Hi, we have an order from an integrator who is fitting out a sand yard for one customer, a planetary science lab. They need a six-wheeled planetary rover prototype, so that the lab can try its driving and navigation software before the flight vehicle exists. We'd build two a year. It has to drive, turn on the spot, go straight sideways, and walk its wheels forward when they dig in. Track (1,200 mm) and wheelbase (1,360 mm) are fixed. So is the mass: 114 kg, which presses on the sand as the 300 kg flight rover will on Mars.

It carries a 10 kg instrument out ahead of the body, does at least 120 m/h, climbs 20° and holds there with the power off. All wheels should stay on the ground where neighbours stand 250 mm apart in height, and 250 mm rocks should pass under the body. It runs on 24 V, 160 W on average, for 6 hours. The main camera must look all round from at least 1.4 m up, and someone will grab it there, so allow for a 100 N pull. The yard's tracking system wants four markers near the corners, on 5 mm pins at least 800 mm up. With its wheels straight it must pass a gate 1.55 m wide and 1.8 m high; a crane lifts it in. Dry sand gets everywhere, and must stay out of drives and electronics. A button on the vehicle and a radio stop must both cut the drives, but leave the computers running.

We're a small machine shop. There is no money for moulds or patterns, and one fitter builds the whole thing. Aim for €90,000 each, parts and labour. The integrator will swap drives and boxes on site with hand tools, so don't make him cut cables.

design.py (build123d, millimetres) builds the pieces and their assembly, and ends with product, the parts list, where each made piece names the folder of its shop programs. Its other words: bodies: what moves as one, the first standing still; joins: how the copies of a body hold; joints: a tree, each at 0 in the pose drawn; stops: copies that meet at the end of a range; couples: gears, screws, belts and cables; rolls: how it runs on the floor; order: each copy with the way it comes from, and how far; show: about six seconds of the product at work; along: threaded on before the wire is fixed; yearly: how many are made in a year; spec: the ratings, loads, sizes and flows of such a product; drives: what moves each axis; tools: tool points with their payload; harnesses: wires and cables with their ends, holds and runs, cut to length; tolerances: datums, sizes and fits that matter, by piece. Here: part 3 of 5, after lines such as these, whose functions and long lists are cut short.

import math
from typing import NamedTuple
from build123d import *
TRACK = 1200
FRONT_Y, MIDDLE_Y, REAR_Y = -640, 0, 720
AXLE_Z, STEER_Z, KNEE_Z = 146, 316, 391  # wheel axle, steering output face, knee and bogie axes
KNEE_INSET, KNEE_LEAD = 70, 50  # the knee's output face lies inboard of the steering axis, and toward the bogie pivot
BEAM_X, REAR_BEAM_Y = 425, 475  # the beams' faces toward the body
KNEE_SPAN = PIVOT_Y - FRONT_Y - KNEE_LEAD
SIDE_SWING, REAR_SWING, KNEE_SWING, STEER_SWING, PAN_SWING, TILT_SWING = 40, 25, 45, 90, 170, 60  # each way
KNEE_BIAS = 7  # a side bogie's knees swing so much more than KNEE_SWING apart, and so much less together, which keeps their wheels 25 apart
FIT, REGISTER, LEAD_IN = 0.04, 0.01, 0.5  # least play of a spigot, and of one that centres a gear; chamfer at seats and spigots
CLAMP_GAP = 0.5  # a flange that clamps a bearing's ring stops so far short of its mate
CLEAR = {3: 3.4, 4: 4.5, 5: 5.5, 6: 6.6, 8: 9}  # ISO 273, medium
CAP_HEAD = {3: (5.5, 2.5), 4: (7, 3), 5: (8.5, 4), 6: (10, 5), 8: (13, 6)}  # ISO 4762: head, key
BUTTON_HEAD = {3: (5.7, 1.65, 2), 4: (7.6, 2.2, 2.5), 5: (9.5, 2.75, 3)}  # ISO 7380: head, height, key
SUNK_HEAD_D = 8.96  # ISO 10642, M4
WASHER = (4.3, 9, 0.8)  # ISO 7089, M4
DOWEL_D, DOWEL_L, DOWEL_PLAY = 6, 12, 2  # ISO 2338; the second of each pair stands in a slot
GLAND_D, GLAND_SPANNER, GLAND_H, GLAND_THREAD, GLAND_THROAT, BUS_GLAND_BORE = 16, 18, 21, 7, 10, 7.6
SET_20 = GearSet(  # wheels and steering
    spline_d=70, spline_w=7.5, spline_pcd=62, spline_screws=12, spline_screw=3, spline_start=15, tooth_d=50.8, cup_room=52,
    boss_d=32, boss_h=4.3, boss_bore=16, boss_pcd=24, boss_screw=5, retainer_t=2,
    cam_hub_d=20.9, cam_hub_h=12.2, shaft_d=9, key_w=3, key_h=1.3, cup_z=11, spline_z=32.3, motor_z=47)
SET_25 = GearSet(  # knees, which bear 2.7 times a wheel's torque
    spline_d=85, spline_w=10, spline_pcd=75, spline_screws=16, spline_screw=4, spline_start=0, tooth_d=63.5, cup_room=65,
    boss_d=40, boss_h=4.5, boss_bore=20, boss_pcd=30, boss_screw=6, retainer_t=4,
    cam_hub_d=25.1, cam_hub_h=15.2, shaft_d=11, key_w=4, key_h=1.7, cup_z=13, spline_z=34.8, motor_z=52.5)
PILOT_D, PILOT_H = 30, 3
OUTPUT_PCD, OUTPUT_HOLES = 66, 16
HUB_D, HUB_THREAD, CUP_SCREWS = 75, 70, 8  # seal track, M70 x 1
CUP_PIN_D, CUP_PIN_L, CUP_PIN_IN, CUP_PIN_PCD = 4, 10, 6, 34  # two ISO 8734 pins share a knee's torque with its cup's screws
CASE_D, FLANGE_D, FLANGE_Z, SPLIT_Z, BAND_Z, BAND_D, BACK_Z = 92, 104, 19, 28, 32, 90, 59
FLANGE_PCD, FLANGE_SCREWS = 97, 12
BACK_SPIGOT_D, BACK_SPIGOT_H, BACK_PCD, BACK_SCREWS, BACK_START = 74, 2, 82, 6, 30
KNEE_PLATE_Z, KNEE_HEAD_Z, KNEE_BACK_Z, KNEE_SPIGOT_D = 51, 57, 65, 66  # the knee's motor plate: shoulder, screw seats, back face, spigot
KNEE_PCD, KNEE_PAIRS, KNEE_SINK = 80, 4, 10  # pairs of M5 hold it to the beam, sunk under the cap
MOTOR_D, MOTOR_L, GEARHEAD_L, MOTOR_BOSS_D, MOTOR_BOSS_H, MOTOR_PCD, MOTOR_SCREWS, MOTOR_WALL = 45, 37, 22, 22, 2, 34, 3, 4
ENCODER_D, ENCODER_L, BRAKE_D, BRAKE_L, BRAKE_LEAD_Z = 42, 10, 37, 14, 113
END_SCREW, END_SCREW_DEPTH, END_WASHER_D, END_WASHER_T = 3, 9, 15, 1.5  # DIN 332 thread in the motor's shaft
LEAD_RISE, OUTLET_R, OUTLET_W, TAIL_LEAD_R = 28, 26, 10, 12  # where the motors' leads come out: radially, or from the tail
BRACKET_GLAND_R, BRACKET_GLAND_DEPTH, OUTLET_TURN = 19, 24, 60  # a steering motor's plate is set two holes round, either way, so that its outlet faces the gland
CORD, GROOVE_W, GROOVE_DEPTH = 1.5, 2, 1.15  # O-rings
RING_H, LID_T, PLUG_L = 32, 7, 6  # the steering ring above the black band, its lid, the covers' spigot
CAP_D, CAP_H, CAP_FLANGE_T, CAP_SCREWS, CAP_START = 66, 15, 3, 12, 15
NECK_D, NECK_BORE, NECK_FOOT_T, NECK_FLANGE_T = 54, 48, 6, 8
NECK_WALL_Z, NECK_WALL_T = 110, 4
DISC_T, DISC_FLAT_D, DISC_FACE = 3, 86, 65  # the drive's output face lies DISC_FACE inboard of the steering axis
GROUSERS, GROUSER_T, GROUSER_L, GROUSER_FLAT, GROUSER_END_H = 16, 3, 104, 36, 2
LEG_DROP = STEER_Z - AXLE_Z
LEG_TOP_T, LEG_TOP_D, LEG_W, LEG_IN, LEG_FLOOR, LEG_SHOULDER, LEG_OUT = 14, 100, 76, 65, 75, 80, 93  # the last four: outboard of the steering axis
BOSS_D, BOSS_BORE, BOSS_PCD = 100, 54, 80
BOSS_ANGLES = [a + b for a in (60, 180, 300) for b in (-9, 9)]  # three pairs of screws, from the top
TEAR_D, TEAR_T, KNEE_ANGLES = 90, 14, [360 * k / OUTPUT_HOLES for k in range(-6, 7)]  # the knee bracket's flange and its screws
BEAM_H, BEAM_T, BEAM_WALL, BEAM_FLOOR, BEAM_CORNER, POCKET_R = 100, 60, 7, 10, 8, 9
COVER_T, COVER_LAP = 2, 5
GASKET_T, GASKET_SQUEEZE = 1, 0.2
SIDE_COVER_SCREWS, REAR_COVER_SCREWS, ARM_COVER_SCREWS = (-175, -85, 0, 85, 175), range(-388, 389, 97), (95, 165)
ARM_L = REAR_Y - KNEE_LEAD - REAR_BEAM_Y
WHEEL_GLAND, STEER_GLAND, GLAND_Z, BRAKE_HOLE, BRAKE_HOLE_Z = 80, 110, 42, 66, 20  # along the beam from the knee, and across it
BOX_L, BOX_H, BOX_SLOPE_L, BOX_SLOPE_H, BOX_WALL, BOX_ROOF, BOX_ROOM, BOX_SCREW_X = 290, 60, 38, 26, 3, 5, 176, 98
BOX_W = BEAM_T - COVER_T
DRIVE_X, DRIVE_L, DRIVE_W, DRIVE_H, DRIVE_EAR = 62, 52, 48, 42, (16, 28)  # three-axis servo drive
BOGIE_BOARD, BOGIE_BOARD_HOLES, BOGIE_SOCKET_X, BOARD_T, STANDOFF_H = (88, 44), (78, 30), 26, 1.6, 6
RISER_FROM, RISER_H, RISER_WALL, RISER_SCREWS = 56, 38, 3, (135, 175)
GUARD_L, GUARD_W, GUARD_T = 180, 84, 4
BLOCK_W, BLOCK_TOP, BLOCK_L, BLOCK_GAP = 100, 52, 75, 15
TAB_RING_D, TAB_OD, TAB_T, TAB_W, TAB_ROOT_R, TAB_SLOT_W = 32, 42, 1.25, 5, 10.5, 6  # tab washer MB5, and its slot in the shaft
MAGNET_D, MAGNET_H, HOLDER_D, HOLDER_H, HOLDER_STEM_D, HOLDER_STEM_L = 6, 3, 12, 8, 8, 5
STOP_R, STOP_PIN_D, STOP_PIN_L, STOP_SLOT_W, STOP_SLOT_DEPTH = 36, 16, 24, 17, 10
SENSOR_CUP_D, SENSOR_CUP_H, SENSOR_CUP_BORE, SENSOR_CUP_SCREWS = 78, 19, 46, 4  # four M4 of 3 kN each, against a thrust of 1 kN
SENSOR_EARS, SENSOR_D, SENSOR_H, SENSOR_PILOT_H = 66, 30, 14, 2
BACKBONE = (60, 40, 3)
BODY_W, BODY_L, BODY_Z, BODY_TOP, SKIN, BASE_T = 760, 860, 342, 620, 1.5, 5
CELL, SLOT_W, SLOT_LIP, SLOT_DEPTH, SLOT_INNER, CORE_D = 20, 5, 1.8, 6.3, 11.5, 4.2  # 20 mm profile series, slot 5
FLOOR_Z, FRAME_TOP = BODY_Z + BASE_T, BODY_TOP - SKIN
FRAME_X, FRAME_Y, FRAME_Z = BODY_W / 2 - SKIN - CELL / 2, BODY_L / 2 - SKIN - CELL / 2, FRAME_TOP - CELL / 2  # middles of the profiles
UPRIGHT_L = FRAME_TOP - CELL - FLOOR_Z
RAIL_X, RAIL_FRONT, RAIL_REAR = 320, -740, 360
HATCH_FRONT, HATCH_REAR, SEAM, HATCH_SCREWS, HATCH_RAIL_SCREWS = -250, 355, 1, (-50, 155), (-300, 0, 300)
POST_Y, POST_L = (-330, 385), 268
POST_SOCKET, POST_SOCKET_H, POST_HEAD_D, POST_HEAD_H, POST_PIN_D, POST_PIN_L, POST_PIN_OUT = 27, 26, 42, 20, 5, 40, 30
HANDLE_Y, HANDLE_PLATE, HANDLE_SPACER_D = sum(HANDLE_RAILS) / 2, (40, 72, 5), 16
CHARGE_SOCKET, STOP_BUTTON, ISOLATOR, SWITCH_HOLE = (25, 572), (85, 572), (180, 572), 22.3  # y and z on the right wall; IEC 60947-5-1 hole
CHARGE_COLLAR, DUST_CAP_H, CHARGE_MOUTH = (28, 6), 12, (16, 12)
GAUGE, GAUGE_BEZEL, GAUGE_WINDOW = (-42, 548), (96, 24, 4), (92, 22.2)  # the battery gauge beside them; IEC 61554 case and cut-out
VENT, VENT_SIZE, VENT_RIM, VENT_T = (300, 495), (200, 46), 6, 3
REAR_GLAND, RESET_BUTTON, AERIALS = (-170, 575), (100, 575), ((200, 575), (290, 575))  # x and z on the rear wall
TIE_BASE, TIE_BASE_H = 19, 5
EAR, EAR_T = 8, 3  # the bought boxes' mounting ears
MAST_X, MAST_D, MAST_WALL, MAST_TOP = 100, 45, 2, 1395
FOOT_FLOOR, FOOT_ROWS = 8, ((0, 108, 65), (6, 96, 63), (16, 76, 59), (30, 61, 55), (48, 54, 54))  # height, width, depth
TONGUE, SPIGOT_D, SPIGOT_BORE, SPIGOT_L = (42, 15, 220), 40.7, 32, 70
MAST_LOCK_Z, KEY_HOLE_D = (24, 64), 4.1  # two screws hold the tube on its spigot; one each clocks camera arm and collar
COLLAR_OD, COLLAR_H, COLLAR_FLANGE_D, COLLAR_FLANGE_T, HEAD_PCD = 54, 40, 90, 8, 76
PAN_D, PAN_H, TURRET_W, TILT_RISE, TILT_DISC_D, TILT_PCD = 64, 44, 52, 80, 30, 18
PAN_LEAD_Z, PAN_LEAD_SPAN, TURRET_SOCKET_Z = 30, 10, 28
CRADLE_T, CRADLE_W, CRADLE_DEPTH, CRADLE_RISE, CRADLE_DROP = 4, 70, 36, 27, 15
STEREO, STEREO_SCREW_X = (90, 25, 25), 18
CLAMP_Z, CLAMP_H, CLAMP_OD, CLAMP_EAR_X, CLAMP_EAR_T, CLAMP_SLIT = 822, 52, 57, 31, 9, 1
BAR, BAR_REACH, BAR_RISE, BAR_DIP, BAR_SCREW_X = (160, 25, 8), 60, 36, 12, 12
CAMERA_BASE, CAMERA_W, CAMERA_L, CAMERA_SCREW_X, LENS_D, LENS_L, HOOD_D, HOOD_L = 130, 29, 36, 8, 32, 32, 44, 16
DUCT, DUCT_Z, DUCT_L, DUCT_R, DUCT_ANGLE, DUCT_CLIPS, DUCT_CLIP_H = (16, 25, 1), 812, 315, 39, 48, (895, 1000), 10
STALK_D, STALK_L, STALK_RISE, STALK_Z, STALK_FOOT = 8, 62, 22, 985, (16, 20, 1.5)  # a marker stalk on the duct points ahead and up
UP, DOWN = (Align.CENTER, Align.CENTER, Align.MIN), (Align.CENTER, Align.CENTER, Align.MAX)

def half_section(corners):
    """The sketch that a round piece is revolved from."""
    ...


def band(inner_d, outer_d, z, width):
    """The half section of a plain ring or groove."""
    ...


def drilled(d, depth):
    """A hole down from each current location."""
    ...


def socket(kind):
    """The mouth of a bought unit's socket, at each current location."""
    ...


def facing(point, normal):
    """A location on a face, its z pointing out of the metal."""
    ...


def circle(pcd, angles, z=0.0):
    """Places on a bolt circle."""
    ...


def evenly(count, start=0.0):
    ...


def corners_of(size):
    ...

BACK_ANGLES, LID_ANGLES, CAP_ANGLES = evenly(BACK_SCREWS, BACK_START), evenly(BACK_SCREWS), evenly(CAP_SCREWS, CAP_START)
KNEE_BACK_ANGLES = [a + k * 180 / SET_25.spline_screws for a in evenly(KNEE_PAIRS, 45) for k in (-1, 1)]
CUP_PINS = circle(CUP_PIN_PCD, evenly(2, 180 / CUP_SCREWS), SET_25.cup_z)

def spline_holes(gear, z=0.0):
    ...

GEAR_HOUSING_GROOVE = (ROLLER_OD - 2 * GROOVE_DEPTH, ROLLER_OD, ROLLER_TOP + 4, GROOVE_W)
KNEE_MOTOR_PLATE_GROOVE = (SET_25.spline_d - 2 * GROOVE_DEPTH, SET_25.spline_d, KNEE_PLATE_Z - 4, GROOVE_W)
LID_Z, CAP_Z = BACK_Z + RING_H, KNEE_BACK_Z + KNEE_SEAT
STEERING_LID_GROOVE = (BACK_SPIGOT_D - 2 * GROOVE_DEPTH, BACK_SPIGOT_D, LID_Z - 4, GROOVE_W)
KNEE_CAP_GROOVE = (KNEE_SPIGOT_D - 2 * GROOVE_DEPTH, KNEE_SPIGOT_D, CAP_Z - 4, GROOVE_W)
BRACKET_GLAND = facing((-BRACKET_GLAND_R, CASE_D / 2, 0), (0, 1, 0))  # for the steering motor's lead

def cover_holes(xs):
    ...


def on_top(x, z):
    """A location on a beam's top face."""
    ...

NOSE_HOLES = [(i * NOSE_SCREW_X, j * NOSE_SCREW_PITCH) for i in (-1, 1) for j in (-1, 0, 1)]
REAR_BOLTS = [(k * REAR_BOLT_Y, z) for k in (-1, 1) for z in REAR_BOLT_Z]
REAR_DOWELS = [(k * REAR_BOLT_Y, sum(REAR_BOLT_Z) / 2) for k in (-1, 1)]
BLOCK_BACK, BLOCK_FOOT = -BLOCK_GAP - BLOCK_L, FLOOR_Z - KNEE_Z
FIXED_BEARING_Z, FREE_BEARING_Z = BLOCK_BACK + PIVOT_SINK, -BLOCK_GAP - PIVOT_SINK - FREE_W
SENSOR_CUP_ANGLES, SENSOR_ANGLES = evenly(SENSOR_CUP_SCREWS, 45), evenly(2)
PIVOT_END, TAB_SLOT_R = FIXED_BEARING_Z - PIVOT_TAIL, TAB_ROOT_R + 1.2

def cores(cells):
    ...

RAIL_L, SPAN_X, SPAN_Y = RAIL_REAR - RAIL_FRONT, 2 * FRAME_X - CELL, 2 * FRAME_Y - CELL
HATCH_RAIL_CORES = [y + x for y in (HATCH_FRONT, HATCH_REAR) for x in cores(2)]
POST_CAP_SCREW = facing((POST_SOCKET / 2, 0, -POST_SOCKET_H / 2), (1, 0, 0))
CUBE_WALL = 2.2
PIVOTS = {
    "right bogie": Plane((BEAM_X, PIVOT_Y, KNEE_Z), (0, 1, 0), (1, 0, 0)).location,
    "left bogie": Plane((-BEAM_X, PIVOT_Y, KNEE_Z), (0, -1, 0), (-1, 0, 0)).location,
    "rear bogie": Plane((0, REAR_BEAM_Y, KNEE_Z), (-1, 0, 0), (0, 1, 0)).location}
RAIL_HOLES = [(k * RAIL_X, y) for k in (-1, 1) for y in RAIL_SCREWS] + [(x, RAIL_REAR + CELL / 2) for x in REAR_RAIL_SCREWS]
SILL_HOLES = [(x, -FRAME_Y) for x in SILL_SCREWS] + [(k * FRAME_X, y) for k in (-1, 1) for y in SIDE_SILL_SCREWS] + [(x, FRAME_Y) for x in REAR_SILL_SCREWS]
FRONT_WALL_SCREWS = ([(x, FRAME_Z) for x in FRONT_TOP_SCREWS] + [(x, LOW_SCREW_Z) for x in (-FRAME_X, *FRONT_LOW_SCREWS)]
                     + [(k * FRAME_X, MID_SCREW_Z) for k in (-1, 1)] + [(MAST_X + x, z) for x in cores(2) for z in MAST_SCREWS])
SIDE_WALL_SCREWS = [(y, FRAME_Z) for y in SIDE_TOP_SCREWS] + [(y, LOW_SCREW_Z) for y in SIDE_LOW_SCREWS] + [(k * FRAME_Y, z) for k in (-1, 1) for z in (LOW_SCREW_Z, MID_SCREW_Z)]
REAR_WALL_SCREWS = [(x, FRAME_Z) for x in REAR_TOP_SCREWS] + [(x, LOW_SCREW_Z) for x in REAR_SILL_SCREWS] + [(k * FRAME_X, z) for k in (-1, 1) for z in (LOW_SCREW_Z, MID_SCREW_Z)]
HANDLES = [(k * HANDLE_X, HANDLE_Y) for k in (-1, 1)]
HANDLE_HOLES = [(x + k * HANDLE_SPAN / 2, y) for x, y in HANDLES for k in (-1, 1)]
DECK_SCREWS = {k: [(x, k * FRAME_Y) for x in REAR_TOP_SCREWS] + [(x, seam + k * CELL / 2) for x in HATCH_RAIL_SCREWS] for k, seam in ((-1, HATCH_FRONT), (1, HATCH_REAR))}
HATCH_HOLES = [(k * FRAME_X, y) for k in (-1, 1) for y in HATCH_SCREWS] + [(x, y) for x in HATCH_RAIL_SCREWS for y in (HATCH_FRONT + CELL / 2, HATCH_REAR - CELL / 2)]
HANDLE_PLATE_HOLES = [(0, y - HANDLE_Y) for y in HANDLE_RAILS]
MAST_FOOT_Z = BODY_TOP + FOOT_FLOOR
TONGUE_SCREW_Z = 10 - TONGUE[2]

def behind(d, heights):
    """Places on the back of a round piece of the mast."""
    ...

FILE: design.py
def make_mast_tube():
    with BuildPart() as tube:
        revolve(half_section(band(MAST_D - 2 * MAST_WALL, MAST_D, 0, MAST_TOP - MAST_FOOT_Z)), Axis.Z)
        with Locations(*behind(MAST_D, [z - FOOT_FLOOR for z in MAST_LOCK_Z])):
            drilled(CLEAR[5], 2 * MAST_WALL)
        with Locations(*behind(MAST_D, [z - MAST_FOOT_Z for z in (CLAMP_Z + CLAMP_H / 2, MAST_TOP - COLLAR_H / 2)])):
            drilled(KEY_HOLE_D, 2 * MAST_WALL)
    return tube.part


MAST_COLLAR_SECTION = [
    (MAST_D / 2 + 0.1, -COLLAR_H, LEAD_IN), (COLLAR_OD / 2, -COLLAR_H, 1), (COLLAR_OD / 2, 0, 4), (COLLAR_FLANGE_D / 2, 0, 1), (COLLAR_FLANGE_D / 2, COLLAR_FLANGE_T, LEAD_IN),
    (PILOT_D / 2, COLLAR_FLANGE_T, LEAD_IN), (PILOT_D / 2, 0), (MAST_D / 2 + 0.1, 0)]


def make_mast_collar():
    with BuildPart() as collar:
        revolve(half_section(MAST_COLLAR_SECTION), Axis.Z)
        with PolarLocations(HEAD_PCD / 2, 4, 45):
            Hole(4 / 2)
        with Locations(*behind(COLLAR_OD, [-COLLAR_H / 2])):
            drilled(4, COLLAR_OD / 4)
    return collar.part


def make_pan_base():
    with BuildPart() as base:
        revolve(half_section([(0, -PILOT_H), (PILOT_D / 2 - FIT, -PILOT_H, LEAD_IN), (PILOT_D / 2 - FIT, 0), (HEAD_PCD / 2 + 5, 0), (HEAD_PCD / 2 + 5, 4), (PAN_D / 2, 4),
                              (PAN_D / 2, PAN_H), (15, PAN_H), (15, PAN_H - 20), (0, PAN_H - 20)]), Axis.Z)
        with PolarLocations(HEAD_PCD / 2, 4, 45):
            Hole(CLEAR[4] / 2)
    return base.part


TURRET_SOCKET = Plane((0, TURRET_W / 2 - 3, TURRET_SOCKET_Z), (1, 0, 0), (0, 1, 0)).location
STEREO_SOCKET = Plane((0, STEREO[1] / 2, STEREO[2] / 2), (1, 0, 0), (0, 1, 0)).location
CAMERA_SOCKET = Plane((0, CAMERA_L / 2, CAMERA_W / 2), (1, 0, 0), (0, 1, 0)).location


def make_pan_turret():
    """z = 0 lies on the pan base's top."""
    with BuildPart() as turret:
        revolve(half_section([(0, -19.95), (14.97, -19.95), (14.97, 0.5), (PAN_D / 2 + 1, 0.5), (PAN_D / 2 + 1, 14, 2), (0, 14)]), Axis.Z)
        with BuildSketch(Plane.YZ):
            with Locations((0, TILT_RISE)):
                Circle(TURRET_W / 2 - 3)
                Rectangle(TURRET_W - 6, TILT_RISE - 14, align=(Align.CENTER, Align.MAX))
        extrude(amount=TURRET_W / 2, both=True)
        with Locations(facing((TURRET_W / 2, 0, TILT_RISE), (1, 0, 0))):
            drilled(12, TURRET_W)
        with Locations(TURRET_SOCKET):
            socket("JST SH 4")
    return turret.part


def make_tilt_axle():
    """Along z, with a flange at each end."""
    inner, outer = TURRET_W / 2 + 0.05, CRADLE_W / 2 - CRADLE_T
    with BuildPart() as axle:
        revolve(half_section([(0, -outer), (TILT_DISC_D / 2, -outer), (TILT_DISC_D / 2, -inner), (5.97, -inner), (5.97, inner), (TILT_DISC_D / 2, inner), (TILT_DISC_D / 2, outer), (0, outer)]), Axis.Z)
        with PolarLocations(TILT_PCD / 2, 2, 90):
            Hole(3 / 2)
    return axle.part


def make_camera_cradle():
    """A U over the turret; the tilt axis is x."""
    half, top = CRADLE_W / 2, CRADLE_RISE + CRADLE_T
    with BuildPart() as cradle:
        with BuildSketch(Plane.XZ) as fold:
            Polygon((half, -CRADLE_DROP), (half, top), (-half, top), (-half, -CRADLE_DROP), (CRADLE_T - half, -CRADLE_DROP), (CRADLE_T - half, CRADLE_RISE),
                    (half - CRADLE_T, CRADLE_RISE), (half - CRADLE_T, -CRADLE_DROP), align=None)
            inside = fold.vertices().group_by(Axis.Y)[1]
            fillet(inside, 2)
            fillet(fold.vertices().group_by(Axis.Y)[-1], 2 + CRADLE_T)
        extrude(amount=CRADLE_DEPTH / 2, both=True)
        with Locations(*[facing((half, k * TILT_PCD / 2, 0), (1, 0, 0)) for k in (-1, 1)]):
            drilled(CLEAR[3] + 0.2, CRADLE_W)
        with Locations((-STEREO_SCREW_X, 0, top), (STEREO_SCREW_X, 0, top)):
            drilled(CLEAR[3] + 0.2, CRADLE_T)
    return cradle.part


def make_stereo_camera():
    with BuildPart() as camera:
        Box(*STEREO, align=UP)
        fillet(camera.edges().filter_by(Axis.Y), 6)
        with Locations(*[facing((x, -STEREO[1] / 2, STEREO[2] / 2), (0, -1, 0)) for x in (-32, 32)]):
            drilled(14, 2)
        with Locations((-STEREO_SCREW_X, 0, 6), (STEREO_SCREW_X, 0, 6)):
            drilled(3, 6)
        with Locations(STEREO_SOCKET):
            socket("JST SH 4")
    return camera.part


CLAMP_SCREWS = [(CLAMP_EAR_X, z) for z in (10, CLAMP_H - 10)]
BAR_SEAT = Pos(0, -BAR_REACH, BAR_RISE) * Rot(BAR_DIP, 0, 0)  # the underside of the camera bar, from the clamp's foot
INSERT_D, INSERT_L = 5, 6  # heat-set insert M4


def make_camera_arm():
    """A slit collar round the mast, with a nose that carries the camera bar."""
    nose, heel = ((BAR_SEAT * Pos(0, y, 0)).position for y in (-BAR[1] / 2, BAR[1] / 2 + 6))
    root, ear = 10 - CLAMP_OD / 2, CLAMP_SLIT + CLAMP_EAR_T
    with BuildPart() as arm:
        with BuildSketch():
            Circle(CLAMP_OD / 2)
            RectangleRounded(CLAMP_EAR_X + 6, 2 * ear, 2, align=(Align.MIN, Align.CENTER))
            Rectangle(2 * INSERT_D, (CLAMP_OD + 1) / 2, align=(Align.CENTER, Align.MIN))
        extrude(amount=CLAMP_H)
        with BuildSketch(Plane.YZ):
            Polygon((root, 4), (root, heel.Z), (heel.Y, heel.Z), (nose.Y, nose.Z), (nose.Y, nose.Z - 10), align=None)
        extrude(amount=BAR_SCREW_X + 7, both=True)
        Cylinder(MAST_D / 2 + 0.05, CLAMP_H, align=UP, mode=Mode.SUBTRACT)
        Box(CLAMP_OD, 2 * CLAMP_SLIT, CLAMP_H, align=(Align.MIN, Align.CENTER, Align.MIN), mode=Mode.SUBTRACT)
        with Locations(*[facing((x, ear, z), (0, 1, 0)) for x, z in CLAMP_SCREWS]):
            drilled(INSERT_D, 2 * ear)
        with Locations(BAR_SEAT * Pos(-BAR_SCREW_X, 0), BAR_SEAT * Pos(BAR_SCREW_X, 0), *behind(CLAMP_OD + 1, [CLAMP_H / 2])):
            drilled(INSERT_D, INSERT_L + 3)
    return arm.part


CAMERA_HOLES = [i * CAMERA_BASE / 2 + j * CAMERA_SCREW_X for i in (-1, 1) for j in (-1, 1)]


def make_camera_bar():
    with BuildPart() as bar:
        Box(*BAR, align=UP)
        with GridLocations(2 * BAR_SCREW_X, 0, 2, 1):
            Hole(CLEAR[4] / 2)
        with Locations(*[(x, 0) for x in CAMERA_HOLES]):
            Hole(CLEAR[3] / 2)
    return bar.part


def make_camera():
    with BuildPart() as camera:
        Box(CAMERA_W, CAMERA_L, CAMERA_W, align=UP)
        chamfer(camera.edges().filter_by(Axis.Y), 1.5)
        with Locations((-CAMERA_SCREW_X, 0, 6), (CAMERA_SCREW_X, 0, 6)):
            drilled(3, 6)
        with Locations(CAMERA_SOCKET):
            socket("USB-C")
    return camera.part


def make_lens():
    with BuildPart() as lens:
        revolve(half_section([(0, 0), (13, 0), (13, 4), (LENS_D / 2, 4), (LENS_D / 2, LENS_L), (HOOD_D / 2, LENS_L + HOOD_L - 6), (HOOD_D / 2, LENS_L + HOOD_L),
                              (HOOD_D / 2 - 2, LENS_L + HOOD_L), (LENS_D / 2 - 3, LENS_L + 6), (0, LENS_L + 9)]), Axis.Z)
        for z in (12, 22):  # between the focus and iris rings
            revolve(half_section(band(LENS_D - 2, LENS_D, z, 2)), Axis.Z, mode=Mode.SUBTRACT)
    return lens.part


def make_cable_duct():
    with BuildPart() as duct:
        with BuildSketch():
            Rectangle(DUCT[0], DUCT[1])
            Rectangle(DUCT[0] - 2 * DUCT[2], DUCT[1] - 2 * DUCT[2], mode=Mode.SUBTRACT)
        extrude(amount=DUCT_L)
    return duct.part


def make_duct_clip():
    with BuildPart() as clip:
        with BuildSketch():
            Circle(MAST_D / 2 + 2)
            Rectangle(DUCT_R + DUCT[0] / 2 + 2, DUCT[1] + 4, align=(Align.MIN, Align.CENTER))
            Circle(MAST_D / 2 + 0.15, mode=Mode.SUBTRACT)
            with Locations((DUCT_R, 0)):
                Rectangle(DUCT[0] + 0.3, DUCT[1] + 0.3, mode=Mode.SUBTRACT)
        extrude(amount=DUCT_CLIP_H)
    return clip.part


def make_marker_stalk():
    """Its foot is bonded to the duct's side, with y up."""
    with BuildPart() as stalk:
        with Locations(Pos(0, 0, STALK_FOOT[2]) * Rot(0, -DUCT_ANGLE, 0) * Rot(-STALK_RISE, 0, 0) * Pos(0, 0, STALK_L)):
            Cylinder(STALK_D / 2, STALK_L + STALK_D, align=DOWN)
        split(bisect_by=Plane.XY.offset(STALK_FOOT[2]))
        Box(*STALK_FOOT, align=UP)
    return stalk.part


# ================================================================ Standard parts
def key_socket(across, top, depth):
    with BuildSketch(Plane.XY.offset(top - depth)) as socket:
        RegularPolygon(across / 2, 6, major_radius=False)
    return socket.sketch


def make_cap_screw(size, length):
    head, key = CAP_HEAD[size]
    with BuildPart() as screw:
        Cylinder(head / 2, size, align=UP)
        Cylinder(size / 2, length, align=DOWN)
        extrude(key_socket(key, size, size / 2), size, mode=Mode.SUBTRACT)
    return screw.part


def make_button_screw(size, length):
    head, height, key = BUTTON_HEAD[size]
    rim = head / 2
    with BuildPart() as screw:
        revolve(half_section([(0, -length), (size / 2, -length), (size / 2, 0), (rim, 0), (rim, 0.15 * height), (0.38 * head, 0.65 * height), (0.22 * head, height), (0, height)]), Axis.Z)
        extrude(key_socket(key, height, height / 2), height, mode=Mode.SUBTRACT)
    return screw.part


def make_sunk_screw(length):
    with BuildPart() as screw:
        revolve(half_section([(0, -length), (2, -length), (2, 2 - SUNK_HEAD_D / 2), (SUNK_HEAD_D / 2, 0), (0, 0)]), Axis.Z)
        extrude(key_socket(2.5, 0, 1.5), 2, mode=Mode.SUBTRACT)
    return screw.part


def make_nut(size, across, height):
    with BuildPart() as nut:
        with BuildSketch():
            RegularPolygon(across / 2, 6, major_radius=False)
            Circle(size / 2, mode=Mode.SUBTRACT)
        extrude(amount=height)
    return nut.part


def make_lock_nut(size, across, height, overall):
    with BuildPart() as nut:
        add(make_nut(size, across, height))
        revolve(half_section([(size / 2, height), (0.47 * across, height), (0.4 * across, overall), (size / 2, overall)]), Axis.Z)  # the nylon ring's collar
    return nut.part


def make_pin(d, length, align=UP, bevel=0.3):
    with BuildPart() as pin:
        Cylinder(d / 2, length, align=align)
        chamfer(pin.edges().filter_by(GeomType.CIRCLE), bevel)
    return pin.part


def make_sleeve(bore, d, length):
    with BuildPart() as sleeve:
        revolve(half_section(band(bore, d, 0, length)), Axis.Z)
    return sleeve.part


def make_o_ring(bore):
    with BuildPart() as ring:
        Torus((bore + CORD) / 2, CORD / 2)
    return ring.part


def make_insert():
    with BuildPart() as insert:
        revolve(half_section(band(4, INSERT_D, -INSERT_L, INSERT_L)), Axis.Z)
    return insert.part


def make_standoff():
    with BuildPart() as standoff:
        with BuildSketch():
            RegularPolygon(5.5 / 2, 6, major_radius=False)
        extrude(amount=STANDOFF_H)
        Cylinder(3 / 2, 6, align=DOWN)
        with Locations((0, 0, STANDOFF_H)):
            drilled(3, STANDOFF_H - 0.8)
    return standoff.part


def make_tie_base():
    """The cable lies along x, and its tie passes under the bridge."""
    with BuildPart() as base:
        Box(TIE_BASE, TIE_BASE, 1.5, align=UP)
        Box(10, 6, TIE_BASE_H, align=UP)
        with Locations((0, 0, 1.5)):
            Box(5, 6, 2, align=UP, mode=Mode.SUBTRACT)
    return base.part


def make_gland(cable):
    size, spanner, height, thread = GLAND_D, GLAND_SPANNER, GLAND_H, GLAND_THREAD
    with BuildPart() as gland:
        revolve(half_section([(cable / 2, 0), (GLAND_THROAT / 2, 0), (GLAND_THROAT / 2, -thread), (size / 2, -thread), (size / 2, 0),
                              (spanner / 2 - 0.5, 0), (spanner / 2 - 0.5, height, 2), (cable / 2, height)]), Axis.Z)
        for z, tall in ((0, 4), (7, height - 11)):  # body and dome nut
            with BuildSketch(Plane.XY.offset(z)):
                RegularPolygon(spanner / 2, 6, major_radius=False)
                Circle(cable / 2, mode=Mode.SUBTRACT)
            extrude(amount=tall)
    return gland.part


# ================================================================ Where each copy stands, on which body, and in what order it is fitted
PLACES, BODIES = {}, {"chassis": []}
JOINS, JOINTS, COUPLES, DRIVES, STOPS, TYRES, ORDER, HARNESSES = [], [], [], [], [], [], [], []
WORLD, OVER = Location(), Rot(180, 0, 0)


def spot(frame, x=0.0, y=0.0, z=0.0):
    return [round(v, 3) for v in (frame * Pos(x, y, z)).position]


def way(frame, x=0.0, y=0.0, z=0.0):
    return [round(v, 6) for v in ((frame * Pos(x, y, z)).position - frame.position).normalized()]


def put(piece, body, *places):
    """Places copies of a piece on a body, and gives their names."""
    known = PLACES.setdefault(piece, [])
    names = [f"{piece}-{len(known) + k + 1}" for k in range(len(places))]
    known.extend(places)
    BODIES.setdefault(body, []).extend(names)
    return names

class Bench:
    """A sub-assembly. Places and directions are given in its frame."""

    def __init__(self, name, frame=WORLD, body="chassis"):
        self.name, self.frame, self.body, self.steps = name, frame, body, []

    def bring(self, names, side=(0, 0, 1), travel=150):
        """travel is a length, or the straight moves that lead from the copies' place outward."""
        if isinstance(travel, list):
            self.steps.append({"put": names, "path": [spot(Location((0, 0, 0), self.frame.orientation), *move) for move in travel]})
        else:
            self.steps.append({"put": names, "from": way(self.frame, *side), "travel": travel} if self.steps else {"put": names})

    def fit(self, piece, *places, side=(0, 0, 1), travel=150, body=None, **join):
        """Fits copies from that side; a word such as glue= or press= names the copy that they are joined to."""
        names = put(piece, body or self.body, *(self.frame * p for p in places or [WORLD]))
        self.bring(names, side, travel)
        JOINS.extend([name, other, how] for how, other in join.items() for name in names)
        return names[0]

    def screw(self, piece, places, travel=60, **words):
        """Screws, pins and nuts come along their own axis."""
        return self.fit(piece, *places, side=way(places[0], z=1), travel=travel, **words)

    def done(self):
        ORDER.append({"group": self.name, "steps": self.steps})
        return ["@" + self.name]


def hinge(name, on, frame, swing=None, axis=None, middle=0, **words):
    JOINTS.append({"name": name, "type": "hinge", "on": on, "moves": name, "at": spot(frame), "axis": axis or way(frame, z=1), **words})
    if swing:
        JOINTS[-1]["range"] = [middle - swing, middle + swing]


def from_below(places):
    return [p * OVER for p in places]


def sealed(name, frame, body, piece, ring, groove):
    """A housing or cover with its O-ring on."""
    bench = Bench(name, frame, body)
    copy = bench.fit(piece)
    bench.steps.append({"put": put(ring, body, frame * Pos(0, 0, groove[2] + GROOVE_W / 2)), "in_place": "opened"})
    return bench.done(), copy


GEARING = {  # strain wave set, its ratio, rated and peak N m, degrees a second
    "Wheel": (SET_20, 100, 40, 70, 15), "Steering": (SET_20, 100, 40, 70, 15), "Knee": (SET_25, 160, 87, 229, 6)}
UNIT_PIECES = {  # hub, cup retainer and its screws, gear housing, the circular spline's screws and the height of their heads
    SET_20: ("Output hub", "Cup retainer", "Cap screw M5x14", "Gear housing", "Cap screw M3x20", SET_20.motor_z),
    SET_25: ("Knee hub", "Knee cup retainer", "Cap screw M6x16", "Knee gear housing", "Cap screw M4x30", KNEE_HEAD_Z)}


def gear_unit(joint, kind, frame, on, swing, axis, middle=0, turn=0):
    """One of the 18 drives, from its output hub to its motor, which is set round by turn. A steering axis meets the ground in the wheel's track, and needs no brake."""
    gear, ratio, rated, peak, speed = GEARING[kind]
    hub, retainer, cup_screw, gear_housing, spline_screw, head_z = UNIT_PIECES[gear]
    rotor, tail, braked = f"{joint} rotor", frame * Pos(0, 0, gear.motor_z + MOTOR_L), kind != "Steering"
    hinge(joint, on, frame, swing, axis, middle)
    hinge(rotor, on, frame, None, axis)

    pack = Bench(f"{joint} motor", frame * Rot(0, 0, turn), on)
    if gear is SET_25:
        pack.bring(sealed(f"{joint} motor plate", frame, on, "Knee motor plate", "O-ring 82", KNEE_MOTOR_PLATE_GROOVE)[0])
    else:
        pack.fit("Motor plate")
    parts = put(f"{kind} motor", on, pack.frame) + put(f"{kind} motor shaft", rotor, pack.frame) + put(f"{kind} encoder", on, tail)
    if braked:
        parts += put(f"{kind} brake", on, tail * Pos(0, 0, ENCODER_L))
    pack.bring(parts)
    pack.screw("Button screw M3x8", from_below(circle(MOTOR_PCD, evenly(MOTOR_SCREWS), gear.motor_z - MOTOR_WALL)))
    cam = pack.fit(f"Wave generator {ratio}", side=(0, 0, -1), body=rotor)
    pack.fit("End washer", Pos(0, 0, gear.spline_z - END_WASHER_T), side=(0, 0, -1), body=rotor)
    pack.screw("Button screw M3x8", from_below([Pos(0, 0, gear.spline_z - END_WASHER_T)]), body=rotor)

    unit = Bench(f"{joint} unit", frame, on)
    housing = unit.fit("Bearing housing")
    unit.fit("Lip seal", side=(0, 0, -1), press=housing)  # its rubber case and lip are drawn as fitted
    unit.bring(put("Crossed roller bearing outer ring", on, frame) + put("Crossed roller bearing inner ring", joint, frame))
    output = unit.fit(hub, side=(0, 0, -1), body=joint)
    if gear is SET_25:
        unit.screw("Dowel 4x10", [p * Pos(0, 0, -CUP_PIN_IN) for p in CUP_PINS], body=joint, press=output)  # m6 in H7 with retaining compound
    unit.fit("Ring nut", body=joint)
    unit.bring(sealed(f"{joint} gear housing", frame, on, gear_housing, "O-ring 83", GEAR_HOUSING_GROOVE)[0])
    unit.screw("Cap screw M3x12", circle(FLANGE_PCD, evenly(FLANGE_SCREWS), BAND_Z))
    cup = unit.fit(f"Flexspline {ratio}", body=joint)
    unit.fit(retainer, body=joint)
    unit.screw(cup_screw, circle(gear.boss_pcd, evenly(CUP_SCREWS), gear.cup_z + gear.boss_h + gear.retainer_t), body=joint)
    unit.fit(f"Circular spline {ratio}")
    unit.bring(pack.done())
    unit.screw(spline_screw, spline_holes(gear, head_z))

    COUPLES.append({"follows": rotor, "drive": joint, "ratio": -ratio, "between": [cam, cup], "unit": True})
    DRIVES.append({"joint": joint, "by": parts[:2], "rated": rated, "peak": peak, "speed": speed, "brake": braked})
    outlet = pack.frame * facing((-OUTLET_R, 0, gear.motor_z + LEAD_RISE), (-1, 0, 0))
    return {"group": unit.done(), "frame": frame, "outlet": outlet, "motor": parts[0], "brake": parts[-1]}


def build_wheel(joint, frame):
    """Tread, disc and grousers are welded with 5356 wire, then anodised as one."""
    wheel = Bench(joint, frame, joint)
    tread = wheel.fit("Tread", Pos(0, 0, DISC_FACE))
    wheel.fit("Wheel disc", side=(0, 0, -1), weld=tread)  # TIG, on a jig
    blades = [wheel.fit("Grouser", Pos(0, 0, DISC_FACE) * Rot(0, 0, a) * Rot(90, 0, 0) * Pos(0, 0, -GROUSER_T / 2), side=way(Rot(0, 0, a), x=1), travel=20, weld=tread)
              for a in evenly(GROUSERS)]
    TYRES.append([joint, tread, *blades])
    return wheel.done()


LEGS = {  # side, station, which way the knee lies along y, bogie
    "front right": (1, FRONT_Y, 1, "right bogie"), "middle right": (1, MIDDLE_Y, -1, "right bogie"),
    "front left": (-1, FRONT_Y, 1, "left bogie"), "middle left": (-1, MIDDLE_Y, -1, "left bogie"),
    "rear right": (1, REAR_Y, -1, "rear bogie"), "rear left": (-1, REAR_Y, -1, "rear bogie")}


def beam_end(name):
    """The beam's frame at that leg's knee, and the way along its x toward the pivot."""
    side, station, lead, _ = LEGS[name]
    return Plane((side * BEAM_X, station + lead * KNEE_LEAD, KNEE_Z), (0, side, 0), (side, 0, 0)).location, side * lead


def fit_leg(bench, name):
    """Builds a leg onto its beam, from the knee down to the wheel. Each lead is fed through cap, bracket or neck before that is closed."""
    side, station, lead, bogie = LEGS[name]
    knee_joint, steer_joint, wheel_joint = (f"{name} {axis}" for axis in ("knee", "steering", "wheel"))
    steer = Pos(side * TRACK / 2, station, STEER_Z) * Rot(0, 0, 90 - 90 * side)
    bracket = steer * Pos(0, 0, KNEE_Z - STEER_Z) * (WORLD if side * lead > 0 else OVER)
    knee = bracket * Plane((-KNEE_INSET, KNEE_LEAD, 0), (0, -1, 0), (-1, 0, 0)).location
    hub = steer * Plane((-DISC_FACE, 0, -LEG_DROP), (0, 0, 1), (1, 0, 0)).location
    cap = max((knee * Rot(0, 0, a) for a in (120, 240)), key=lambda p: way(p, x=1)[2])
    leg = {"bracket": bracket, "cap frame": cap,
           "knee": gear_unit(knee_joint, "Knee", knee, bogie, KNEE_SWING, [1, 0, 0], -lead * KNEE_BIAS * (bogie != "rear bogie")),
           "steering": gear_unit(steer_joint, "Steering", steer, knee_joint, STEER_SWING, [0, 0, 1], turn=-side * lead * OUTLET_TURN),
           "wheel": gear_unit(wheel_joint, "Wheel", hub, steer_joint, None, [1, 0, 0])}

    bench.frame, bench.body = knee, bogie
    bench.bring(leg["knee"]["group"], (0, 0, -1))
    bench.screw("Cap screw M5x40", circle(KNEE_PCD, KNEE_BACK_ANGLES, CAP_Z - KNEE_SINK), travel=[(0, 0, 80), (0, 150, 0)])
    group, leg["cap"] = sealed(f"{name} knee cap", cap, bogie, "Knee cap", "O-ring 63", KNEE_CAP_GROOVE)
    bench.bring(group, travel=40)
    bench.screw("Button screw M3x8", circle(BACK_PCD, CAP_ANGLES, CAP_Z + CAP_FLANGE_T), travel=[(0, 0, 80), (0, 150, 0)])

    bench.frame, bench.body = bracket, knee_joint
    bench.fit("Knee bracket", side=(1, 0, 0))
    bench.frame = knee
    bench.screw("Cap screw M4x20", from_below(circle(OUTPUT_PCD, [a + 180 for a in KNEE_ANGLES], -TEAR_T)), travel=25)
    bench.frame = steer
    bench.bring(leg["steering"]["group"], (0, 0, -1))
    group, leg["lid"] = sealed(f"{name} steering lid", steer, knee_joint, "Steering lid", "O-ring 71", STEERING_LID_GROOVE)
    bench.bring(group)
    bench.screw("Cap screw M4x45", circle(BACK_PCD, BACK_ANGLES, LID_Z + LID_T))
    bench.screw("Cap screw M4x12", circle(BACK_PCD, LID_ANGLES, LID_Z + LID_T))

    bench.body = steer_joint
    leg["leg"] = bench.fit("Leg", side=(0, 0, -1))
    bench.screw("Countersunk screw M4x20", from_below(circle(OUTPUT_PCD, evenly(OUTPUT_HOLES // 2), -LEG_TOP_T)))
    drive = Bench(f"{name} hub drive", hub, steer_joint)
    drive.bring(leg["wheel"]["group"])
    leg["neck"] = drive.fit("Drive neck")
    drive.screw("Cap screw M4x12", circle(BACK_PCD, BACK_ANGLES, BACK_Z + NECK_FOOT_T), travel=90)
    leg["neck bush"] = drive.screw("Neck grommet", [Pos(-TAIL_LEAD_R, 0, NECK_WALL_Z + NECK_WALL_T)], press=leg["neck"])
    bench.frame = hub
    bench.bring(drive.done(), (0, 0, -1))
    leg["hub screw"] = bench.screw("Cap screw M5x25", circle(BOSS_PCD, BOSS_ANGLES, DISC_FACE + LEG_OUT - 10))
    bench.bring(build_wheel(wheel_joint, hub), (0, 0, -1))
    bench.screw("Button screw M4x8", from_below(circle(OUTPUT_PCD, evenly(OUTPUT_HOLES), -DISC_T)), body=wheel_joint)
    return leg


def seal_leads(bench, name, leg, beam, top):
    """Split glands and slit grommets close round the leads once their plugs are through, so that a drive comes off with its lead whole."""
    bogie = LEGS[name][3]
    bench.frame, bench.body = leg["bracket"], f"{name} knee"
    leg["bracket gland"] = bench.screw("Split gland", [BRACKET_GLAND], travel=10)
    bench.frame, bench.body = leg["cap frame"], bogie
    leg["cap bush"] = bench.screw("Lead grommet", [facing((CAP_D / 2, 0, BRAKE_LEAD_Z), (1, 0, 0))], travel=30, press=leg["cap"])
    end, toward = beam_end(name)
    bench.frame = end
    bench.fit("Lead plug", Rot(0, 0, 90 - 90 * toward), travel=[(toward * 25, 0, 0), (0, 0, 50)], glue=beam)
    rise = Pos(0, 0, RISER_H + GUARD_T if bogie == "rear bogie" else 0)
    leg["beam bush"] = bench.screw("Lead grommet", [on_top(toward * BRAKE_HOLE, BRAKE_HOLE_Z) * rise], press=top)
    for kind, x in (("wheel", WHEEL_GLAND), ("steering", STEER_GLAND)):
        leg[kind]["gland frame"] = end * on_top(toward * x, GLAND_Z) * rise
        leg[kind]["gland"] = bench.screw("Split gland", [on_top(toward * x, GLAND_Z) * rise])


def fit_cover(bench, name, piece, gasket, screws):
    """Shuts a beam's channel; the cover goes in from below, behind the legs."""
    lid = Bench(f"{name} cover", bench.frame, bench.body)
    sheet = lid.fit(piece, Pos(0, 0, BOX_W))
    lid.fit(gasket, Pos(0, 0, BOX_W - GASKET_T), side=(0, 0, -1), glue=sheet)
    bench.bring(lid.done(), travel=[(0, 0, 5), (0, -400 * way(bench.frame, y=1)[2], 0)])
    return bench.screw("Button screw M3x8", [Pos(x, y, BEAM_T) for x, y in cover_holes(screws)], travel=15)


def fit_rear_arm(bench, name):
    end, toward = beam_end(name)
    top = on_top(0, BOX_W / 2) * Rot(0, 0, 90 - 90 * toward)
    bench.frame = end
    bench.screw("Dowel 6x12", [Pos(toward * (ARM_L - z), y, -DOWEL_L / 2) for y, z in REAR_DOWELS], press="Rear beam-1")  # m6 in H7, tapped in
    arm = bench.fit("Left rear arm" if toward > 0 else "Right rear arm")
    bench.screw("Cap screw M6x20", [Pos(toward * (ARM_L - z), y, BEAM_FLOOR) for y, z in REAR_BOLTS], travel=80)
    bench.fit("Rear riser", top, side=(0, 1, 0))
    plate = bench.fit("Gland plate", top * (Pos(0, 0, RISER_H) if toward < 0 else Pos(0, 0, RISER_H + GUARD_T) * OVER), side=(0, 1, 0))
    bench.screw("Cap screw M4x50", [top * Pos(x, 0, RISER_H + GUARD_T) for x in RISER_SCREWS])
    return arm, plate


def build_pivot(bogie):
    """A cartridge, finished on the bench: the shaft in its block and bearings, with its angle sensor."""
    pivot, behind_it = PIVOTS[bogie], (0, 0, -1)
    bench = Bench(f"{bogie} pivot", pivot, bogie)

    def bearing(piece, z):
        bench.bring(put(f"{piece} outer ring", "chassis", pivot * Pos(0, 0, z)) + put(f"{piece} inner ring", bogie, pivot * Pos(0, 0, z)), behind_it)

    shaft = bench.fit("Pivot shaft")
    pin = bench.fit("Stop pin", Pos(0, STOP_R, -STOP_PIN_L), side=behind_it, press=shaft)  # m6 in H7 with retaining compound, and shut in between beam and block
    bearing("Pivot bearing", FREE_BEARING_Z)
    bench.fit("Pivot spacer", side=behind_it)
    block = bench.fit("Rear pivot block" if bogie == "rear bogie" else "Side pivot block", side=behind_it, body="chassis")
    bearing("Locating bearing", FIXED_BEARING_Z)
    bench.fit("Tab washer", Pos(0, 0, FIXED_BEARING_Z), side=behind_it)
    bench.fit("Pivot locknut", Pos(0, 0, FIXED_BEARING_Z - TAB_T), side=behind_it)
    tail, cup = from_below([Pos(0, 0, PIVOT_END), Pos(0, 0, BLOCK_BACK - CLAMP_GAP)])
    holder = bench.screw("Magnet holder", [tail], glue=shaft)
    bench.screw("Sensor magnet", [tail * Pos(0, 0, HOLDER_H - MAGNET_H)], glue=holder)
    bench.body = "chassis"
    bench.screw("Sensor cup", [cup])
    bench.screw("Cap screw M4x30", [cup * p for p in circle(SENSOR_EARS, SENSOR_CUP_ANGLES, SENSOR_CUP_H)])
    BOGIES[bogie]["sensor"] = bench.screw("Pivot angle sensor", [cup * Pos(0, 0, SENSOR_CUP_H)])
    on_ears = [cup * p for p in circle(SENSOR_EARS, SENSOR_ANGLES, SENSOR_CUP_H + EAR_T)]
    bench.screw("Washer M4", on_ears)
    bench.screw("Button screw M4x10", [p * Pos(0, 0, WASHER[2]) for p in on_ears])  # 0.5 N m, as the ears are plastic
    STOPS.extend({"joint": bogie, "at": k * SWINGS[bogie], "between": [pin, block]} for k in (-1, 1))
    return bench.done()


def build_bogie(bogie):
    """A beam with two legs, two drives and its board; its cover follows when it is bolted to the pivot."""
    pivot, rear = PIVOTS[bogie], bogie == "rear bogie"
    names = [name for name in LEGS if LEGS[name][3] == bogie]
    top = on_top(0, BOX_W / 2)
    bench = Bench(bogie, pivot, bogie)
    beam = bench.fit("Rear beam" if rear else "Side beam")
    if not rear:
        noses = [on_top(k * KNEE_SPAN, BEAM_T / 2) for k in (-1, 1)]
        bench.screw("Nose plate", noses)
        bench.screw("Button screw M3x6", [nose * Pos(*p, COVER_T) for nose in noses for p in NOSE_HOLES])
    arms = {name: fit_rear_arm(bench, name) if rear else (beam, beam) for name in names}
    legs = {name: fit_leg(bench, name) for name in names}

    bench.frame, bench.body = pivot, bogie
    for name, leg in legs.items():
        place = min((Rot(0, 0, a) * Pos(DRIVE_X, 0, BEAM_FLOOR) for a in (0, 180)), key=lambda p: ((pivot * p).position - leg["bracket"].position).length)
        leg["drive"], leg["drive frame"] = bench.fit("Servo drive", place), pivot * place
        bench.screw("Button screw M3x6", [place * Pos(DRIVE_EAR[0], k * DRIVE_EAR[1], 2.5) for k in (-1, 1)])
    posts = [top * Pos(p) for p in corners_of(BOGIE_BOARD_HOLES)]
    bench.screw("Standoff", posts)
    board = bench.fit("Bogie board", top * Pos(0, 0, STANDOFF_H), side=(0, 1, 0))
    last = bench.screw("Button screw M3x6", [p * Pos(0, 0, STANDOFF_H + BOARD_T) for p in posts])
    bench.fit("Bogie box", top, side=(0, 1, 0))
    bench.screw("Cap screw M4x55", [top * Pos(k * BOX_SCREW_X, 0, BOX_H - 12) for k in (-1, 1)], travel=80)
    gland = bench.screw("Gland M16", [top * Pos(0, 0, BOX_H)])
    for name in names:
        seal_leads(bench, name, legs[name], *arms[name])
    for name in names * rear:
        end, toward = beam_end(name)
        bench.frame = end * Rot(0, 0, 90 - 90 * toward)
        fit_cover(bench, name, "Arm cover", "Arm gasket", ARM_COVER_SCREWS)
    return {"group": bench.done(), "legs": legs, "board": board, "wired": last, "gland": gland, "gland frame": pivot * top * Pos(0, 0, BOX_H)}


SWINGS = {"right bogie": SIDE_SWING, "left bogie": SIDE_SWING, "rear bogie": REAR_SWING}
for bogie, pivot in PIVOTS.items():
    hinge(bogie, "chassis", pivot, SWINGS[bogie], holds_by="load")  # the ground rocks it
BOGIES = {bogie: build_bogie(bogie) for bogie in PIVOTS}

# The walls, each with the side of its sheet that faces out, and all screws that go into slot nuts
FRONT_WALL = Plane((0, SKIN - BODY_L / 2, 0), (1, 0, 0), (0, -1, 0)).location
REAR_WALL = Plane((0, BODY_L / 2, 0), (1, 0, 0), (0, -1, 0)).location
RIGHT_WALL = Plane((BODY_W / 2 - SKIN, 0, 0), (0, 1, 0), (1, 0, 0)).location
LEFT_WALL = Plane((-BODY_W / 2, 0, 0), (0, 1, 0), (1, 0, 0)).location
DECK, MAST = Pos(0, 0, FRAME_TOP), Pos(MAST_X, -FRAME_Y, 0)


def outside(wall, points):
    """Places on a sheet's outer face, z pointing out."""
    return [wall * (Pos(*p) * OVER if wall is REAR_WALL or wall is LEFT_WALL else Pos(*p, SKIN)) for p in points]


def inside(wall, points):
    return [p * Pos(0, 0, -SKIN) * OVER for p in outside(wall, points)]


HANDLE_PLATES = from_below([Pos(*p, FRAME_TOP - CELL) for p in HANDLE_HOLES])
POSTS = [Pos(k * FRAME_X, y, BODY_TOP) * Rot(0, 0, turn) for k, turn in ((-1, -90), (1, 0)) for y in POST_Y]  # the cap's screw lies along x
SLOT_SCREWS = {  # where their heads bear, and the thickness that they clamp
    "Front wall": (outside(FRONT_WALL, FRONT_WALL_SCREWS), SKIN), "Rear wall": (outside(REAR_WALL, REAR_WALL_SCREWS), SKIN),
    "Right wall": (outside(RIGHT_WALL, SIDE_WALL_SCREWS), SKIN), "Left wall": (outside(LEFT_WALL, SIDE_WALL_SCREWS), SKIN),
    "decks": (outside(DECK, DECK_SCREWS[-1] + DECK_SCREWS[1]), SKIN), "hatch": (outside(DECK, HATCH_HOLES), SKIN),
    "rails": ([Pos(*p, FLOOR_Z) for p in RAIL_HOLES], BASE_T), "sills": (from_below([Pos(*p, BODY_Z) for p in SILL_HOLES]), BASE_T),
    "handle plates": ([plate * Pos(*p, HANDLE_PLATE[2]) for plate in HANDLE_PLATES for p in HANDLE_PLATE_HOLES], HANDLE_PLATE[2]),
    "post caps": ([foot * Pos(0, 0, POST_L) * POST_CAP_SCREW for foot in POSTS], (POST_SOCKET - CELL) / 2),
    "tongue": ([MAST * facing((x, CELL / 2 + TONGUE[1], BODY_TOP + TONGUE_SCREW_Z), (0, 1, 0)) for x in cores(2)], TONGUE[1])}


def with_nuts(piece, origin, across, along, length, cells=1):
    """A profile with the nuts slid in for all screws that meet it."""
    frame = Plane(origin, across, along).location
    copy, nuts = put(piece, "chassis", frame), []
    for heads, grip in SLOT_SCREWS.values():
        for head in heads:
            x, y, z = spot(frame.inverse() * head, z=-grip - SLOT_LIP)
            if abs(x) < cells * CELL / 2 and abs(y) < CELL / 2 and 0 < z < length:
                nuts.append(Plane((x, y, z), (0, 0, 1), way(frame.inverse() * head, z=1)).location)
    bench = Bench(f"{copy[0]} with nuts", frame)
    bench.bring(copy)
    bench.fit("Slot nut", *nuts, travel=length + CELL)
    return bench.done()


def build_undercarriage():
    rails = Bench("rails")
    rails.fit("Front bar", Plane((CELL / 2 - RAIL_X, RAIL_FRONT + CELL / 2, BODY_Z - CELL / 2), (0, 1, 0), (1, 0, 0)).location)
    for k in (-1, 1):
        rails.bring(with_nuts("Side rail", (k * RAIL_X, RAIL_FRONT, BODY_Z - CELL), (0, 0, 1), (0, 1, 0), RAIL_L, 2), (k, 0, 0))
        rails.screw("Button screw M5x30", [facing((k * (RAIL_X + CELL / 2), RAIL_FRONT + CELL / 2, BODY_Z - CELL / 2), (k, 0, 0))])
    return rails.done()


def build_cage():
    """The body's frame, with the fixed decks, the handles, the posts and the mast's spigot."""
    cage = Bench("cage")
    cubes = {(i, j): Pos(i * FRAME_X, j * FRAME_Y, FRAME_Z) * Rot(0, 0, turn) for (i, j), turn in zip(((1, 1), (-1, 1), (-1, -1), (1, -1)), evenly(4))}

    def cube_screw(i, j, out):
        cage.screw("Button screw M5x16", [facing(cubes[i, j].position - Vector(out) * (CELL / 2 - CUBE_WALL), out)])

    cage.bring(with_nuts("Front top rail", (-SPAN_X / 2, -FRAME_Y, FRAME_Z), (0, 1, 0), (1, 0, 0), SPAN_X))
    for i in (-1, 1):
        cage.fit("Corner cube", cubes[i, -1], side=(i, 0, 0))
        cube_screw(i, -1, (i, 0, 0))
        cage.bring(with_nuts("Side top rail", (i * FRAME_X, -SPAN_Y / 2, FRAME_Z), (1, 0, 0), (0, 1, 0), SPAN_Y), (0, 1, 0))
        cube_screw(i, -1, (0, -1, 0))
        cage.fit("Corner cube", cubes[i, 1], side=(0, 1, 0))
        cube_screw(i, 1, (0, 1, 0))
    cage.bring(with_nuts("Rear top rail", (-SPAN_X / 2, FRAME_Y, FRAME_Z), (0, 1, 0), (1, 0, 0), SPAN_X))
    for i in (-1, 1):
        cube_screw(i, 1, (i, 0, 0))
    for i, j in cubes:
        cage.bring(with_nuts("Corner upright", (i * FRAME_X, j * FRAME_Y, FLOOR_Z), (1, 0, 0), (0, 0, 1), UPRIGHT_L), (0, 0, -1))
        cube_screw(i, j, (0, 0, 1))
    for y in (HATCH_FRONT, HATCH_REAR):
        cage.bring(with_nuts("Hatch rail", (-SPAN_X / 2, y, FRAME_Z), (0, 1, 0), (1, 0, 0), SPAN_X, 2))
    for i in (-1, 1):
        cage.screw("Button screw M5x25", [facing((i * (FRAME_X + CELL / 2 - SLOT_DEPTH), y, FRAME_Z), (i, 0, 0)) for y in HATCH_RAIL_CORES])
    cage.screw("Handle plate", HANDLE_PLATES)
    cage.screw("Button screw M4x10", SLOT_SCREWS["handle plates"][0])
    cage.fit("Handle spacer", *from_below(HANDLE_PLATES))
    cage.fit("Front deck", DECK)
    cage.fit("Rear deck", DECK)
    cage.screw("Button screw M4x6", SLOT_SCREWS["decks"][0])
    cage.screw("Handle", outside(DECK, HANDLES))
    cage.screw("Cap screw M6x35", [plate * Pos(0, 0, HANDLE_PLATE[2]) for plate in HANDLE_PLATES])
    cage.bring(with_nuts("Mast upright", (MAST_X, -FRAME_Y, FLOOR_Z + CELL), (1, 0, 0), (0, 0, 1), UPRIGHT_L - CELL, 2), (0, 0, -1))
    cage.fit("Mast spigot", MAST * Pos(0, 0, BODY_TOP), travel=TONGUE[2] + 20)
    cage.screw("Cap screw M5x40", [MAST * Pos(x, 0, MAST_FOOT_Z) for x in cores(2)], travel=120)
    cage.screw("Button screw M4x20", SLOT_SCREWS["tongue"][0])
    for foot, cap_screw in zip(POSTS, SLOT_SCREWS["post caps"][0]):
        cage.bring(with_nuts("Post", foot.position, (1, 0, 0), (0, 0, 1), POST_L))
        cage.screw("Button screw M5x30", [foot * Pos(0, 0, SLOT_DEPTH - CELL - SKIN) * OVER])
        cap = cage.fit("Post cap", foot * Pos(0, 0, POST_L))
        cage.screw("Button screw M4x8", [cap_screw])
        cage.fit("Marker pin", foot * Pos(0, 0, POST_L + POST_HEAD_H + POST_PIN_OUT - POST_PIN_L), glue=cap)
    return cage.done()


def build_side_wall(piece, wall, side):
    bench = Bench(piece.lower())
    sheet = bench.fit(piece, wall)
    grille = bench.screw("Vent grille", outside(wall, [VENT]), glue=sheet)
    bench.screw("Vent filter", [p * Pos(0, 0, VENT_T - SKIN) for p in inside(wall, [VENT])], glue=grille)
    if side > 0:
        button = outside(wall, [STOP_BUTTON])
        bench.bring(put("Emergency stop button", "chassis", *button) + put("Emergency stop head", "chassis", *button), (1, 0, 0))
        bench.screw("Isolator switch", outside(wall, [ISOLATOR]))
        inlet = outside(wall, [CHARGE_SOCKET])[0]
        charge_socket = bench.screw("Charge socket", [inlet])
        bench.screw("Dust cap", [inlet * Pos(0, 0, CHARGE_COLLAR[1])], press=charge_socket)
        bench.screw("Panel nut M22", inside(wall, [CHARGE_SOCKET, STOP_BUTTON, ISOLATOR]))
        bench.screw("Battery gauge", outside(wall, [GAUGE]), snap=sheet)
    return bench.done()


def build_rear_wall():
    bench = Bench("rear wall")
    bench.fit("Rear wall", REAR_WALL)
    BOGIES["rear bogie"]["entry"] = bench.screw("Gland M16", outside(REAR_WALL, [REAR_GLAND]))
    bench.screw("Aerial", outside(REAR_WALL, AERIALS))
    bench.screw("Panel nut M16", inside(REAR_WALL, [REAR_GLAND, *AERIALS]))
    bench.screw("Reset button", outside(REAR_WALL, [RESET_BUTTON]))
    bench.screw("Panel nut M22", inside(REAR_WALL, [RESET_BUTTON]))
    return bench.done()


CAMERA_BAR = MAST * Pos(0, 0, CLAMP_Z) * BAR_SEAT
CAMERAS = [CAMERA_BAR * Pos(k * CAMERA_BASE / 2, 0, BAR[2]) for k in (-1, 1)]
PAN = MAST * Pos(0, 0, MAST_TOP + COLLAR_FLANGE_T + PAN_H)
TILT = PAN * Pos(0, 0, TILT_RISE)
DUCT_FRAME = MAST * Rot(0, 0, DUCT_ANGLE)


def build_camera_arm():
    bench = Bench("camera arm", MAST * Pos(0, 0, CLAMP_Z))
    arm = bench.fit("Camera arm")
    bench.screw("Insert M4", [facing((x, -CLAMP_SLIT - CLAMP_EAR_T, z), (0, -1, 0)) for x, z in CLAMP_SCREWS], press=arm)  # knurled, and melted in
    bench.screw("Insert M4", behind(CLAMP_OD + 1, [CLAMP_H / 2]), press=arm)
    bench.frame = CAMERA_BAR
    bench.screw("Insert M4", [Pos(k * BAR_SCREW_X, 0) for k in (-1, 1)], press=arm)  # knurled, and melted in
    bench.fit("Camera bar")
    bench.screw("Cap screw M4x12", [Pos(k * BAR_SCREW_X, 0, BAR[2]) for k in (-1, 1)])
    for camera in CAMERAS:
        bench.bring(put("Camera", "chassis", camera) + put("Camera lens", "chassis", camera * facing((0, -CAMERA_L / 2, CAMERA_W / 2), (0, -1, 0))))
    bench.screw("Cap screw M3x12", from_below([Pos(x, 0) for x in CAMERA_HOLES]))
    return bench.done()

def fit_mast(line):
    line.frame = MAST
    line.fit("Mast foot", Pos(0, 0, BODY_TOP), glue="Mast spigot-1")
    tube = line.fit("Mast tube", Pos(0, 0, MAST_FOOT_Z))
    line.screw("Button screw M5x8", behind(MAST_D, [BODY_TOP + z for z in MAST_LOCK_Z]))
    line.bring(build_camera_arm(), travel=MAST_TOP - CLAMP_Z + 20)
    JOINS.append(["Camera arm-1", tube, "clamp"])
    line.screw("Cap screw M4x20", [facing((x, CLAMP_SLIT + CLAMP_EAR_T, CLAMP_Z + z), (0, 1, 0)) for x, z in CLAMP_SCREWS])
    line.screw("Button screw M4x10", behind(CLAMP_OD + 1, [CLAMP_Z + CLAMP_H / 2]))
    line.frame = DUCT_FRAME
    clips = [line.fit("Duct clip", Pos(0, 0, z), travel=MAST_TOP - z + 20, glue=tube) for z in DUCT_CLIPS]
    duct = line.fit("Cable duct", Pos(DUCT_R, 0, DUCT_Z), travel=MAST_TOP - DUCT_Z)
    JOINS.extend([duct, clip, "glue"] for clip in clips)
    line.screw("Marker stalk", [Plane((DUCT_R, -DUCT[1] / 2, STALK_Z), (1, 0, 0), (0, -1, 0)).location], glue=duct)
    line.frame = MAST
    line.fit("Mast collar", Pos(0, 0, MAST_TOP), glue=tube)
    line.screw("Button screw M4x8", behind(COLLAR_OD, [MAST_TOP - COLLAR_H / 2]))
    axle = TILT * Rot(0, 90, 0)
    unit = put("Pan base", "chassis", PAN * Pos(0, 0, -PAN_H)) + put("Pan turret", "pan", PAN) + put("Tilt axle", "tilt", axle)
    line.bring(unit)
    line.screw("Cap screw M4x12", circle(HEAD_PCD, evenly(4, 45), MAST_TOP + COLLAR_FLANGE_T + 4))
    head = Bench("camera head", TILT, "tilt")
    head.fit("Camera cradle")
    head.fit("Stereo camera", Pos(0, 0, CRADLE_RISE + CRADLE_T))
    head.screw("Button screw M3x8", from_below([Pos(k * STEREO_SCREW_X, 0, CRADLE_RISE) for k in (-1, 1)]))
    line.frame = TILT
    line.bring(head.done())
    for k in (-1, 1):
        line.screw("Button screw M3x8", [facing((k * CRADLE_W / 2, j * TILT_PCD / 2, 0), (k, 0, 0)) for j in (-1, 1)], body="tilt")
    hinge("pan", "chassis", PAN, PAN_SWING)
    hinge("tilt", "pan", axle, TILT_SWING)
    DRIVES.append({"joint": "pan", "by": unit[:2], "rated": 2, "peak": 3, "speed": 60})  # the slip clutches set both peaks
    DRIVES.append({"joint": "tilt", "by": unit[1:], "rated": 1, "peak": 2, "speed": 60})
    line.frame = WORLD


FUSE_STUDS, LUG_T = 30, 1  # MIDI fuse; a cable lug lies under each terminal nut


TUBE_TOP = KNEE_Z + BLOCK_TOP + BACKBONE[1]
